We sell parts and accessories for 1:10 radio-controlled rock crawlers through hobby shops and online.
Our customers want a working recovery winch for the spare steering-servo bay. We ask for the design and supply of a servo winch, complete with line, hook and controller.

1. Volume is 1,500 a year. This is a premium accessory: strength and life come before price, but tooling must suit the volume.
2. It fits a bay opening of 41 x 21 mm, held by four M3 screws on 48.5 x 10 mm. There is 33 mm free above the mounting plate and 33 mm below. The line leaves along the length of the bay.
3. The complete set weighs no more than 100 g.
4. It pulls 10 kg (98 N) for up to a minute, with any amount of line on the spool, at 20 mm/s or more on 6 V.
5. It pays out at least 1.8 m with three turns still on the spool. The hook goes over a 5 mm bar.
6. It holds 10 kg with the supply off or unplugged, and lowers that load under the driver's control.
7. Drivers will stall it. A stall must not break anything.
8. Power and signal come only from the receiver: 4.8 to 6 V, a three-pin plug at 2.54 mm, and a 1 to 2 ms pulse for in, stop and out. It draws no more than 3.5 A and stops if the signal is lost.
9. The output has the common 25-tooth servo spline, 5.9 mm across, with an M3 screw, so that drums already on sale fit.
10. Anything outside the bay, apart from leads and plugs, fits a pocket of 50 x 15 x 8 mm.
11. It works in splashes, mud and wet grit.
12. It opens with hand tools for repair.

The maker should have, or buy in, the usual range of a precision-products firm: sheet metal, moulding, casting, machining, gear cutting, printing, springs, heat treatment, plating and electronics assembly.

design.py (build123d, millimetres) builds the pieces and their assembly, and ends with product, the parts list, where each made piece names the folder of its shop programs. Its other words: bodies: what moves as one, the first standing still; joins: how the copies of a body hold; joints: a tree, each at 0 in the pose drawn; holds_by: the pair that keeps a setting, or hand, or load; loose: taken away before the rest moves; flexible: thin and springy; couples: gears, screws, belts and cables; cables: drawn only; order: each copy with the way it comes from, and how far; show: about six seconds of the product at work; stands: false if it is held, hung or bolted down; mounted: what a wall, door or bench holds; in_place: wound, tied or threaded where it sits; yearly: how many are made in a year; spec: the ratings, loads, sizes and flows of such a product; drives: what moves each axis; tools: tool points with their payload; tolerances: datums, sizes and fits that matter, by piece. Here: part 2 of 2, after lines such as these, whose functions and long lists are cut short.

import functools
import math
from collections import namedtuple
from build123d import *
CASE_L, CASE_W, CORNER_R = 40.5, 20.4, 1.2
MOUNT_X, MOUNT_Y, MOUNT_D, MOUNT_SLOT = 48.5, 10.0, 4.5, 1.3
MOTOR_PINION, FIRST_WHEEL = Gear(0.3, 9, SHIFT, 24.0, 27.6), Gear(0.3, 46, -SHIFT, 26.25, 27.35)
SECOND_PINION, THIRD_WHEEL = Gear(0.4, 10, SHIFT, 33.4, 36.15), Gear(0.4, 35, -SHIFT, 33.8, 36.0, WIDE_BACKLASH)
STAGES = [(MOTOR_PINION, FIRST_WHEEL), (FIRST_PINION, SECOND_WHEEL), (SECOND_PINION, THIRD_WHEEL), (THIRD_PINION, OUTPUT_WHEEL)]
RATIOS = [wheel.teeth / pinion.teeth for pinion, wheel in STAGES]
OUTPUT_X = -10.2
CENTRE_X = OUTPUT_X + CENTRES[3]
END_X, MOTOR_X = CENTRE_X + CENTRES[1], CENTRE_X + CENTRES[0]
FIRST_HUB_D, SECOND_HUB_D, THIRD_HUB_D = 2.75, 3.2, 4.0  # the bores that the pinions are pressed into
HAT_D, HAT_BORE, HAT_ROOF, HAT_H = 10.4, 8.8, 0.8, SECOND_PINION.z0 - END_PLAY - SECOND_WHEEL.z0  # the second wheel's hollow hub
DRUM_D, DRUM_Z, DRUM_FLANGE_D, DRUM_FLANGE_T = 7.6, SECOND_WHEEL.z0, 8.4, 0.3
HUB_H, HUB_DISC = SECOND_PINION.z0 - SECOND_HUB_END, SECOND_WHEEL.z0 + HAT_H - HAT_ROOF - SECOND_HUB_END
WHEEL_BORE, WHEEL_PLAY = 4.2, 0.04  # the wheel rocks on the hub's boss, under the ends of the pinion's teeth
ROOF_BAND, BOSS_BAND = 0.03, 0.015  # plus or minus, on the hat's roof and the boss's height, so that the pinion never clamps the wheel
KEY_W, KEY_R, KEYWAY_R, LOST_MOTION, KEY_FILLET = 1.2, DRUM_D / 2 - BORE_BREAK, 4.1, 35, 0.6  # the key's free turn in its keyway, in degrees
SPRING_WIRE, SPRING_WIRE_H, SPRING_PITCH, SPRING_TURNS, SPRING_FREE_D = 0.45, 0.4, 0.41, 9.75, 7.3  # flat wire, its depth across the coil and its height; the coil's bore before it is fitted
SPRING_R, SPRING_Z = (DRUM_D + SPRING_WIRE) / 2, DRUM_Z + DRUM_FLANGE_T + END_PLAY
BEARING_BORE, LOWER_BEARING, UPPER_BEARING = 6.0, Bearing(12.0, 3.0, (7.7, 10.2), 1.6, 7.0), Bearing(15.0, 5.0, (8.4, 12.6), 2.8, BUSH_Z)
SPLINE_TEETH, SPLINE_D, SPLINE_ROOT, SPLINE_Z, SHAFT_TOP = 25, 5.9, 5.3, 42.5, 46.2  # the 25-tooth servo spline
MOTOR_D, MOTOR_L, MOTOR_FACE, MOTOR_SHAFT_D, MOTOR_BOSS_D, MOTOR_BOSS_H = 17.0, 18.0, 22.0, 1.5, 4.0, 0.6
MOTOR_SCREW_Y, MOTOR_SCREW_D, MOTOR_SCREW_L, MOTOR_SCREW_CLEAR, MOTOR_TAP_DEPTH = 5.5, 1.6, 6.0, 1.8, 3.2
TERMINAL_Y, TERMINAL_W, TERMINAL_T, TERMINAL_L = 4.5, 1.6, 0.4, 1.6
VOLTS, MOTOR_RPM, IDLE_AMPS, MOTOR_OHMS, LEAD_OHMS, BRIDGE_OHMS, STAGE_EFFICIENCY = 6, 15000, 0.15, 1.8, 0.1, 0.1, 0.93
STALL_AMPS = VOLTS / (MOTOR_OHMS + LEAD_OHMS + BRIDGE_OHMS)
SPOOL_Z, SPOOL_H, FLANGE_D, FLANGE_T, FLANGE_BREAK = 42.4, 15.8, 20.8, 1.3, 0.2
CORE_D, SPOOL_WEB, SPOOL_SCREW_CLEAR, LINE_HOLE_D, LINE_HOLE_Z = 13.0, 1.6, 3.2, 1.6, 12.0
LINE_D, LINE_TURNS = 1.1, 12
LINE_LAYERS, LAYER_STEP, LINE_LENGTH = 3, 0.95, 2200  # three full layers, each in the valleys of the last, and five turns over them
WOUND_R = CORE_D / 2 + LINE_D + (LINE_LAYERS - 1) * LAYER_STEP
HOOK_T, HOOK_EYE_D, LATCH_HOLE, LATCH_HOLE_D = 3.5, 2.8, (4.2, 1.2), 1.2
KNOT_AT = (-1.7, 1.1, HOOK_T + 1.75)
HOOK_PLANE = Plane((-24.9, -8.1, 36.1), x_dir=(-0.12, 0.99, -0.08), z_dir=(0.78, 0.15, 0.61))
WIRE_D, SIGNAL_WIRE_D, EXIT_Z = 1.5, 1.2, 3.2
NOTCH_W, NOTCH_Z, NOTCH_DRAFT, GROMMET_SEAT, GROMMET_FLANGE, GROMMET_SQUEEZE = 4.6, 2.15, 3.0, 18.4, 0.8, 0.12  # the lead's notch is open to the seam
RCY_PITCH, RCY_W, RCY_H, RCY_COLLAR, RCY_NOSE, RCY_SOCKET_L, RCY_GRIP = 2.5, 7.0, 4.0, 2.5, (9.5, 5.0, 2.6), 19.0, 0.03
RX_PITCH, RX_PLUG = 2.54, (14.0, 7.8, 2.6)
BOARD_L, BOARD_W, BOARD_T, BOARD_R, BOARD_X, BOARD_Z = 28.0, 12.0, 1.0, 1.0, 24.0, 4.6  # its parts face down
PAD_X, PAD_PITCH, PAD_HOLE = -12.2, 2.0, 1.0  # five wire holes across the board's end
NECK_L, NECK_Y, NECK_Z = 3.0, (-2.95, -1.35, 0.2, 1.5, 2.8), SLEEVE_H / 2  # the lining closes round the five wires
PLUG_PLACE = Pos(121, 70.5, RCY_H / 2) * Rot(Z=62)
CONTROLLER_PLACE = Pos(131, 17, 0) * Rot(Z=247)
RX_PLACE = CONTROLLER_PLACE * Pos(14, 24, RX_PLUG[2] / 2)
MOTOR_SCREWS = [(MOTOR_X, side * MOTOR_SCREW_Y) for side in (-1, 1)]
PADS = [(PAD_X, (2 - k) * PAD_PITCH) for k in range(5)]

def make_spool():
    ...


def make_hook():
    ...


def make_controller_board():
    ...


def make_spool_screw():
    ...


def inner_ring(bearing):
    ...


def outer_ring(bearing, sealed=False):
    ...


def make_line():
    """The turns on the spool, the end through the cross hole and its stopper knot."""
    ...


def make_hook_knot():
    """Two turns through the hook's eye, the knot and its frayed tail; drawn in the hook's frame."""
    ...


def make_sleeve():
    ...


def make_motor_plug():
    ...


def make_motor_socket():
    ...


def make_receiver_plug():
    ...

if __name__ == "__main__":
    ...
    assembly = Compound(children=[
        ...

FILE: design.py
        Pos(OUTPUT_X, 0, LOWER_BEARING.z) * inner_ring(LOWER_BEARING),  # Lower bearing inner ring-1
        Pos(OUTPUT_X, 0, LOWER_BEARING.z) * outer_ring(LOWER_BEARING),  # Lower bearing outer ring-1
        Pos(OUTPUT_X, 0, UPPER_BEARING.z) * inner_ring(UPPER_BEARING),  # Upper bearing inner ring-1
        Pos(OUTPUT_X, 0, UPPER_BEARING.z) * outer_ring(UPPER_BEARING, sealed=True),  # Upper bearing outer ring-1
        Pos(OUTPUT_X, 0, SPOOL_Z) * make_spool(),  # Spool-1
        Pos(OUTPUT_X, 0, SHAFT_TOP + SPOOL_WEB) * make_spool_screw(),  # Spool screw-1
        Pos(OUTPUT_X, 0, SPOOL_Z) * make_line(),  # Line-1
        HOOK_PLANE.location * make_hook(),  # Hook-1
        HOOK_PLANE.location * make_hook_knot(),  # Hook knot-1
        PLUG_PLACE * make_motor_plug(),  # Motor plug-1
        PLUG_PLACE * Pos(RCY_COLLAR, 0) * make_motor_socket(),  # Motor socket-1
        CONTROLLER_PLACE * Pos(BOARD_X, 0, BOARD_Z) * Rot(X=180) * make_controller_board(),  # Controller board-1
        CONTROLLER_PLACE * make_sleeve(),  # Sleeve-1
        RX_PLACE * make_receiver_plug(),  # Receiver plug-1
    ])


def at(place, x, y, z):
    return tuple((place * Pos(x, y, z)).position)


def run(points, body="frame"):
    """A cable's way through the points, each passed midway between the directions from the last point and to the next."""
    spots = [Vector(p) for p in points]
    ways = [((spots[min(k + 1, len(spots) - 1)] - p).normalized() if k < len(spots) - 1 else Vector()) + ((p - spots[k - 1]).normalized() if k else Vector()) for k, p in enumerate(spots)]
    return [[body, list(p), list(way.normalized())] for p, way in zip(spots, ways)]


def motor_wire(side, loose):
    y = side * (WIRE_D + 0.2) / 2
    start = (MOTOR_X + TERMINAL_W / 2, side * TERMINAL_Y, EXIT_Z - 0.1)
    return run([start, (13, side * 2.1, EXIT_Z - 0.1), (16.5, y, EXIT_Z), (GROMMET_SEAT, y, EXIT_Z), (CASE_L / 2 + 1, y, EXIT_Z), *loose,
                *[at(PLUG_PLACE, x, side * RCY_PITCH / 2, 0) for x in (-4, 0, 2.5)]])


def controller_wire(side, pad):
    tail, z = RCY_COLLAR + RCY_SOCKET_L, BOARD_Z - BOARD_T - WIRE_D / 2
    y, neck = side * RCY_PITCH / 2, NECK_Y[pad]
    bend = [at(PLUG_PLACE, tail + 6 + (14 + side * 0.8) * math.sin(a), -14 + (14 + side * 0.8) * math.cos(a), -0.5) for a in map(math.radians, (30, 90, 150))]
    return run([*[at(PLUG_PLACE, x, y, 0) for x in (tail - 2.5, tail, tail + 4)], *bend,
                *[at(CONTROLLER_PLACE, *p) for p in ((-62, neck, 1), (-30, neck, 1.5), *[(x, neck, NECK_Z) for x in (-5, 0, 6)], (BOARD_X + PAD_X, -PADS[pad][1], z))]])


def receiver_wire(k):
    z, neck = BOARD_Z - BOARD_T - SIGNAL_WIRE_D / 2, NECK_Y[3 + k]
    r = 11.25 - k * SIGNAL_WIRE_D
    bend = [(-28 - r * math.sin(a), 12.75 - r * math.cos(a), 1) for a in map(math.radians, (0, 60, 120, 180))]
    return run([*[at(CONTROLLER_PLACE, *p) for p in ((BOARD_X + PAD_X, -PADS[3 + k][1], z), *[(x, neck, NECK_Z) for x in (6, 0, -5)], *bend)],
                at(RX_PLACE, -12, -k * SIGNAL_WIRE_D, 0), *[at(RX_PLACE, x, -k * RX_PITCH, 0) for x in (-3, 0, 2.5)]])


RED_WAY = [(28.8, 0.5, 3.0), (36.5, -0.3, 3.2), (44.4, 0.5, 3.6), (54.2, 4.5, 3.8), (65, 11.1, 4), (77.5, 21.2, 4), (91.3, 35.2, 3.4), (106, 52.4, 2.8)]
BLACK_WAY = [(28.8, -0.2, 4.4), (36.5, 0.3, 5.0), (44.3, 1.0, 5.5), (53.6, 3.3, 5.5), (63.9, 7.9, 5), (76.5, 17.5, 4.2), (89.8, 30.8, 3.4), (104, 47.2, 2.8)]
LOOSE_R = WOUND_R + LINE_D
LOOSE_TURN = [(OUTPUT_X + LOOSE_R * math.cos(math.radians(a)), LOOSE_R * math.sin(math.radians(a)), z) for a, z in ((70, 55.8), (30, 54), (-10, 50.5), (-45, 47.5), (-75, 45.6))]
KNOT = at(HOOK_PLANE.location, *KNOT_AT)
RATIO = math.prod(RATIOS)
STALL_NM = VOLTS * (1 - IDLE_AMPS / STALL_AMPS) / (MOTOR_RPM * math.pi / 30) * (STALL_AMPS - IDLE_AMPS)
STEEL_E = 206000
BRAKE_DRAG_NM = STEEL_E * SPRING_WIRE_H * SPRING_WIRE ** 3 / 12 * (2 / (SPRING_FREE_D + SPRING_WIRE) - 1 / SPRING_R) / 1000  # at the second gear, while the spring overruns
PAST_BRAKE = 1 - BRAKE_DRAG_NM / (STALL_NM * RATIOS[0] * RATIOS[1] * STAGE_EFFICIENCY ** 2)
STALL = STALL_NM * RATIO * STAGE_EFFICIENCY ** len(STAGES) * PAST_BRAKE
PULL_KG, RATED, SHOW_TURN = 10, 1.0, 720
PULL = round(9.81 * PULL_KG)
Z = [0, 0, 1]
DOWN = [0, 0, -1]
STEEL = "alloy steel 42CrMo4"  # bar bought quenched and tempered, 30 HRC; the pinions, the third wheel and the brake drum are hardened after cutting
MOTOR = f"brushed DC motor {MOTOR_D:g} x {MOTOR_L:g}, {VOLTS} V {MOTOR_RPM} rpm, {MOTOR_OHMS} ohm, D-cut shaft"
LOWER = {"bought": "ball bearing MR126 6x12x3, open, 295 N static", "material": "bearing steel 100Cr6", "finish": "steel"}
UPPER = {"bought": "ball bearing 696-2RS 6x15x5, sealed, 670 N static", "material": "bearing steel 100Cr6", "finish": "steel"}
SEAT_R = (WHEEL_BORE + DRUM_D) / 4  # the middle of the ring on which the second wheel lies on the brake hub
UPPER_RINGS = ["Upper bearing outer ring-1", "Upper bearing inner ring-1"]

product = {
    "name": "Servo winch",
    "yearly": 1500,
    "pieces": {
        "Middle case": {"folder": "middle_case", "material": "aluminium 6061-T6", "finish": "#2c2e32 anodised"},
        "Top case": {"folder": "top_case", "material": "PA6-GF30", "finish": "black plastic"},
        "Bottom cover": {"folder": "bottom_cover", "material": "PA6-GF30", "finish": "black plastic"},
        "Label": {"folder": "label", "material": "PET", "finish": "#deded6 plastic"},
        "Motor pinion": {"folder": "motor_pinion", "material": STEEL, "finish": "steel"},
        "First wheel": {"folder": "first_wheel", "material": STEEL, "finish": "steel"},
        "First pinion": {"folder": "first_pinion", "material": STEEL, "finish": "steel"},
        "Second wheel": {"folder": "second_wheel", "material": STEEL, "finish": "steel"},
        "Second pinion": {"folder": "second_pinion", "material": STEEL, "finish": "steel"},
        "Brake hub": {"folder": "brake_hub", "material": STEEL, "finish": "steel"},
        "Brake drum": {"folder": "brake_drum", "material": STEEL, "finish": "steel"},
        "Brake spring": {"folder": "brake_spring", "material": "spring steel", "finish": "steel", "flexible": True},
        "Third wheel": {"folder": "third_wheel", "material": STEEL, "finish": "steel"},
        "Third pinion": {"folder": "third_pinion", "material": STEEL, "finish": "steel"},
        "Output gear": {"folder": "output_gear", "material": "case-hardening steel 16MnCr5", "finish": "steel"},
        "Pin bush": {"folder": "pin_bush", "material": "brass C360", "finish": "brass"},
        "Spool": {"folder": "spool", "material": "aluminium 6061-T6", "finish": "aluminium"},
        "Hook": {"folder": "hook", "material": "aluminium 7075-T6", "finish": "polished aluminium"},
        "Controller board": {"folder": "controller_board", "material": "FR4", "finish": "green plastic"},
        "Case screw": {"bought": "TAPPING 2x30"},
        "Motor screw": {"bought": "ISO7045 M1.6x6"},
        "Spool screw": {"bought": "ISO4762 M3x6", "material": "stainless steel 304", "finish": "steel"},
        "Centre pin": {"bought": "hardened dowel pin 2 x 16, m6", "material": "bearing steel 100Cr6", "finish": "steel"},
        "End pin": {"bought": "hardened dowel pin 2 x 10, m6", "material": "bearing steel 100Cr6", "finish": "steel"},
        "Lower bearing inner ring": {**LOWER, "grams": 0.4},
        "Lower bearing outer ring": {**LOWER, "grams": 0.85},
        "Upper bearing inner ring": {**UPPER, "grams": 1.05},
        "Upper bearing outer ring": {**UPPER, "grams": 2.8},
        "Motor": {"bought": MOTOR, "material": "steel", "finish": "zinc steel", "grams": 19,
                  "threads": [{"male": False, "d": MOTOR_SCREW_D, "pitch": 0.35, "from": [0, y, 0], "to": [0, y, -MOTOR_TAP_DEPTH]} for _, y in MOTOR_SCREWS]},
        "Motor shaft": {"bought": MOTOR, "material": "steel", "finish": "steel", "grams": 0.35},
        "Capacitor": {"bought": "ceramic disc capacitor 100 nF 50 V", "material": "ceramic", "finish": "#c8862c plastic", "grams": 0.1},
        "Case seal": {"bought": "O-ring 30 x 0.7 NBR", "material": "rubber NBR", "finish": "black rubber"},
        "Grommet": {"bought": "two-wire servo lead grommet NBR, bonded to the lead", "material": "rubber NBR", "finish": "black rubber"},
        "Line": {"bought": "braided UHMWPE line 1.1 mm x 2.2 m, 110 kg", "material": "fabric", "finish": "#2b2d31 fabric", "grams": 1.6},  # polyethylene fibre
        "Hook knot": {"bought": "braided UHMWPE line 1.1 mm, hitch", "material": "fabric", "finish": "#2b2d31 fabric", "grams": 0.05, "flexible": True},  # the line's own end
        "Sleeve": {"bought": "heat-shrink sleeve 12.7 mm, adhesive lined", "material": "HDPE", "finish": "#2a2c30 plastic", "flexible": True},  # cross-linked polyolefin
        "Motor plug": {"bought": "JST RCY plug, 2 pins, 3 A", "material": "PA6", "finish": "#c4202a plastic", "grams": 0.3},
        "Motor socket": {"bought": "JST RCY socket, 2 pins, 3 A", "material": "PA6", "finish": "#c4202a plastic", "grams": 0.5},
        "Receiver plug": {"bought": "servo plug, 3 pins at 2.54, 3 A", "material": "PA6", "finish": "black plastic", "grams": 0.4},
    },
    "bodies": {
        "frame": ["Middle case-1"],
        "spool": ["Output gear-1", "Lower bearing inner ring-1", "Upper bearing inner ring-1", "Spool-1", "Spool screw-1", "Line-1"],
        "third gear": ["Third wheel-1", "Third pinion-1"],
        "second gear": ["Second wheel-1", "Second pinion-1", "Brake hub-1", "Brake spring-1"],
        "first gear": ["First wheel-1", "First pinion-1"],
        "rotor": ["Motor shaft-1", "Motor pinion-1"],
        "hook": ["Hook-1", "Hook knot-1"],
    },
    # The spool screw and both motor screws go in with thread locker
    "joins": [
        ["Motor pinion-1", "Motor shaft-1", "press"],  # with retaining compound, flush with the shaft's end
        ["Capacitor-1", "Motor-1", "solder"],
        *[[f"{n} pinion-1", f"{n} wheel-1", "press"] for n in ("First", "Third")], ["Second pinion-1", "Brake hub-1", "press"],
        ["Centre pin-1", "Middle case-1", "press"], ["End pin-1", "Middle case-1", "press"],
        ["Pin bush-1", "Top case-1", "press"], ["Pin bush-2", "Top case-1", "press"],
        ["Lower bearing outer ring-1", "Middle case-1", "press"], ["Upper bearing outer ring-1", "Top case-1", "press"],
        ["Label-1", "Top case-1", "glue"],
        ["Line-1", "Spool-1", "linked"], ["Hook knot-1", "Hook-1", "linked"],  # a stopper knot in the spool's bore, and a hitch through the eye
        ["Motor plug-1", "Motor socket-1", "press"], ["Sleeve-1", "Controller board-1", "press"],  # the plug parts by hand, and the sleeve is shrunk on
    ],
    "tolerances": {  # datums: the seat, the bore and the key's flank
        "Second wheel": {"datums": [[0, SEAT_R, HAT_H - HAT_ROOF], [-WHEEL_BORE / 2, 0, HAT_H - HAT_ROOF / 2], [SEAT_R, -KEY_W / 2, HAT_H - HAT_ROOF / 2]],
                         "features": [{"at": [0, SEAT_R, HAT_H], "place": ROOF_BAND}]},
        "Brake hub": {"datums": [[0, SEAT_R, HUB_DISC], [-SECOND_HUB_D / 2, 0, HUB_DISC / 2], [SEAT_R, -KEY_W / 2, (HUB_DISC + HUB_H) / 2]],
                      "features": [{"at": [SEAT_R, 0, HUB_H], "place": BOSS_BAND}]},
    },
    "joints": [
        {"name": "spool", "type": "hinge", "on": "frame", "moves": "spool", "at": [OUTPUT_X, 0, UPPER_BEARING.z], "axis": Z},
        {"name": "third gear", "type": "hinge", "on": "frame", "moves": "third gear", "at": [CENTRE_X, 0, THIRD_WHEEL.z0], "axis": Z},
        {"name": "second gear", "type": "hinge", "on": "frame", "moves": "second gear", "at": [END_X, 0, SECOND_PINION.z0], "axis": Z, "holds_by": ["Brake spring-1", "Brake drum-1"]},
        {"name": "first gear", "type": "hinge", "on": "frame", "moves": "first gear", "at": [CENTRE_X, 0, FIRST_WHEEL.z1], "axis": Z},
        {"name": "rotor", "type": "hinge", "on": "frame", "moves": "rotor", "at": [MOTOR_X, 0, MOTOR_FACE], "axis": Z},
        # The hook is free on its line and goes wherever it is carried
        {"name": "line", "type": "slide", "on": "frame", "moves": "hook", "at": list(KNOT), "axis": [-1, 0, 0], "range": [0, LINE_LENGTH], "loose": True},
    ],
    "couples": [
        {"follows": "third gear", "drive": "spool", "ratio": -RATIOS[3], "between": ["Third pinion-1", "Output gear-1"]},
        {"follows": "second gear", "drive": "third gear", "ratio": -RATIOS[2], "between": ["Second pinion-1", "Third wheel-1"]},
        {"follows": "first gear", "drive": "second gear", "ratio": -RATIOS[1], "between": ["First pinion-1", "Second wheel-1"]},
        {"follows": "rotor", "drive": "first gear", "ratio": -RATIOS[0], "between": ["Motor pinion-1", "First wheel-1"]},
        # This is the outer layer's ratio; the radius falls to 7.05 on the innermost, and the pull rises with it
        {"follows": "line", "drive": "spool", "ratio": -math.radians(WOUND_R - LINE_D / 2), "cable": True},
    ],
    # The rating is for pulls of up to a minute, at half the stall current. The rated pull asks 0.88 N m on the third layer, and 0.97 on the turns over it.
    "drives": [{"joint": "spool", "by": ["Motor-1", "Motor shaft-1"], "rated": RATED, "peak": round(STALL, 1), "speed": round(6 * MOTOR_RPM / RATIO * PAST_BRAKE), "brake": True}],
    "tools": [{"on": "Hook-1", "at": list(at(HOOK_PLANE.location, 14.5, 3.5, HOOK_T / 2)), "payload_kg": PULL_KG}],
    # Supply: VM, 4.8 to 6 V and 3 A at stall, from the receiver's rail, by the red and black cores of the three-core lead (24 AWG).
    # Logic: 3.3 V, 10 mA, from the board's regulator. Input: the receiver's 1 to 2 ms pulse, by the white core.
    # Motor: the board's bridge of four MOSFETs (5 A; a pin for each gate, 10 us of dead time), by the red and black pair (22 AWG) and the keyed RCY plug.
    # Overload: the controller reads a shunt in each leg, chops at 3 A winding in and 0.4 A paying out, in a reversal too, and stops after 1 s over 0.35 A for each volt of VM
    # (a stall winding in; one paying out stays at 0.4 A and does no harm) or a minute over 1.2 A, until neutral is set. A resettable fuse guards the receiver's rail against a shorted lead.
    # Lowering: the load brake takes the load's energy. If the motor drives VM over 6.4 V the controller shorts it; a suppressor diode clamps what is left.
    # Stop: at neutral, or without a pulse, the bridge shorts the motor. The load brake holds the line, with or without power, and needs no output
    # of the controller. It holds one way, so the line is wound on as drawn. There is no encoder, end switch or fan.
    "cables": [
        {"d": LINE_D, "finish": "#2b2d31 fabric", "through": run(LOOSE_TURN, "spool")[:1] + run(LOOSE_TURN)[1:] + [["hook", list(KNOT), [-1, 0, -0.35]]]},
        {"d": WIRE_D, "finish": "#c4202a plastic", "through": motor_wire(1, RED_WAY)},
        {"d": WIRE_D, "finish": "black plastic", "through": motor_wire(-1, BLACK_WAY)},
        {"d": WIRE_D, "finish": "#c4202a plastic", "through": controller_wire(1, 1)},
        {"d": WIRE_D, "finish": "black plastic", "through": controller_wire(-1, 0)},
        *[{"d": SIGNAL_WIRE_D, "finish": colour, "through": receiver_wire(k)} for k, colour in ((-1, "black plastic"), (0, "#c4202a plastic"), (1, "white plastic"))],
    ],
    "order": [
        {"put": ["Middle case-1"]},
        {"put": ["Centre pin-1", "End pin-1"], "from": Z, "travel": 10},
        {"put": ["Lower bearing outer ring-1", "Lower bearing inner ring-1"], "from": Z, "travel": 34},
        {"group": "motor", "steps": [
            {"put": ["Motor-1", "Motor shaft-1"]},
            {"put": ["Motor pinion-1"], "from": Z, "travel": 6},
            {"put": ["Capacitor-1"], "from": DOWN, "travel": 5}]},
        {"put": ["@motor"], "from": DOWN, "travel": 28},
        {"put": ["Motor screw-1", "Motor screw-2"], "from": Z, "travel": 20},
        *[{"group": f"{n.lower()} gear", "steps": [{"put": [f"{n} wheel-1"]}, {"put": [f"{n} pinion-1"], "from": way, "travel": 8}]} for n, way in (("First", Z), ("Third", DOWN))],
        {"group": "second gear", "steps": [
            {"put": ["Brake drum-1"]},
            {"put": ["Brake hub-1"], "from": Z, "travel": 6},
            {"put": ["Brake spring-1"], "from": Z, "travel": 8},  # twisted on over the hub's chamfer, with drum and hub on one mandrel
            {"put": ["Second wheel-1"], "from": Z, "travel": 8},
            {"put": ["Second pinion-1"], "from": Z, "travel": 8}]},
        {"put": ["@first gear"], "from": Z, "travel": 16},
        {"put": ["@second gear"], "from": Z, "travel": 14},
        {"put": ["Output gear-1"], "from": Z, "travel": 34},
        {"put": ["@third gear"], "from": Z, "travel": 18},
        {"put": ["Case seal-2"], "from": Z, "travel": 24},
        {"group": "top case", "steps": [{"put": ["Top case-1"]}, {"put": ["Pin bush-1", "Pin bush-2"], "from": DOWN, "travel": 18}, {"put": UPPER_RINGS, "from": DOWN, "travel": 20}]},
        {"put": ["@top case"], "from": Z, "travel": 24},
        {"put": ["Case seal-1"], "from": DOWN, "travel": 6},
        {"put": ["Grommet-1"], "from": DOWN, "travel": 6},  # with the finished lead, which is soldered to the motor's tags while they stand free
        {"put": ["Bottom cover-1"], "from": DOWN, "travel": 8},
        {"put": [f"Case screw-{k}" for k in range(1, 5)], "from": DOWN, "travel": 33},
        {"put": ["Label-1"], "from": Z, "travel": 8},
        {"put": ["Spool-1"], "from": Z, "travel": 8},
        {"put": ["Spool screw-1"], "from": Z, "travel": 20},
        {"put": ["Line-1"], "in_place": "wound"},
        {"put": ["Hook-1"], "from": [-1, 0, 0], "travel": 15},
        {"put": ["Hook knot-1"], "in_place": "tied"},
        {"put": ["Motor plug-1"], "from": Z, "travel": 10},
        {"put": ["Controller board-1"], "from": Z, "travel": 10},
        {"put": ["Receiver plug-1"], "from": Z, "travel": 10},
        {"put": ["Sleeve-1"], "in_place": "threaded"},  # slid over the board, shrunk and pinched shut
        {"put": ["Motor socket-1"], "from": list(PLUG_PLACE.x_axis.direction), "travel": 14},
    ],
    "show": [{"move": {"spool": -SHOW_TURN}, "seconds": 3, "steady": True}, {"move": {"spool": 0}, "seconds": 3, "steady": True}],
    "stands": False,
    "mounted": ["Top case-1"],  # by its tabs, in the vehicle's servo bay
    "spec": {"grams": 78, "volts": VOLTS, "watts": VOLTS * STALL_AMPS, "mates": [["Top case-1", f"holes {MOUNT_X}"]],
             "work": [{"drive": "spool", "by": "motor", "out": "line", "newtons": PULL, "rated": 1000 * RATED}],
             "loads": [{"joint": "spool", "newton_metres": RATED}, {"on": "Spool-1", "newtons": round(1000 * RATED / (CORE_D / 2 + LINE_D / 2)), "way": [-1, 0, 0]}]},
}
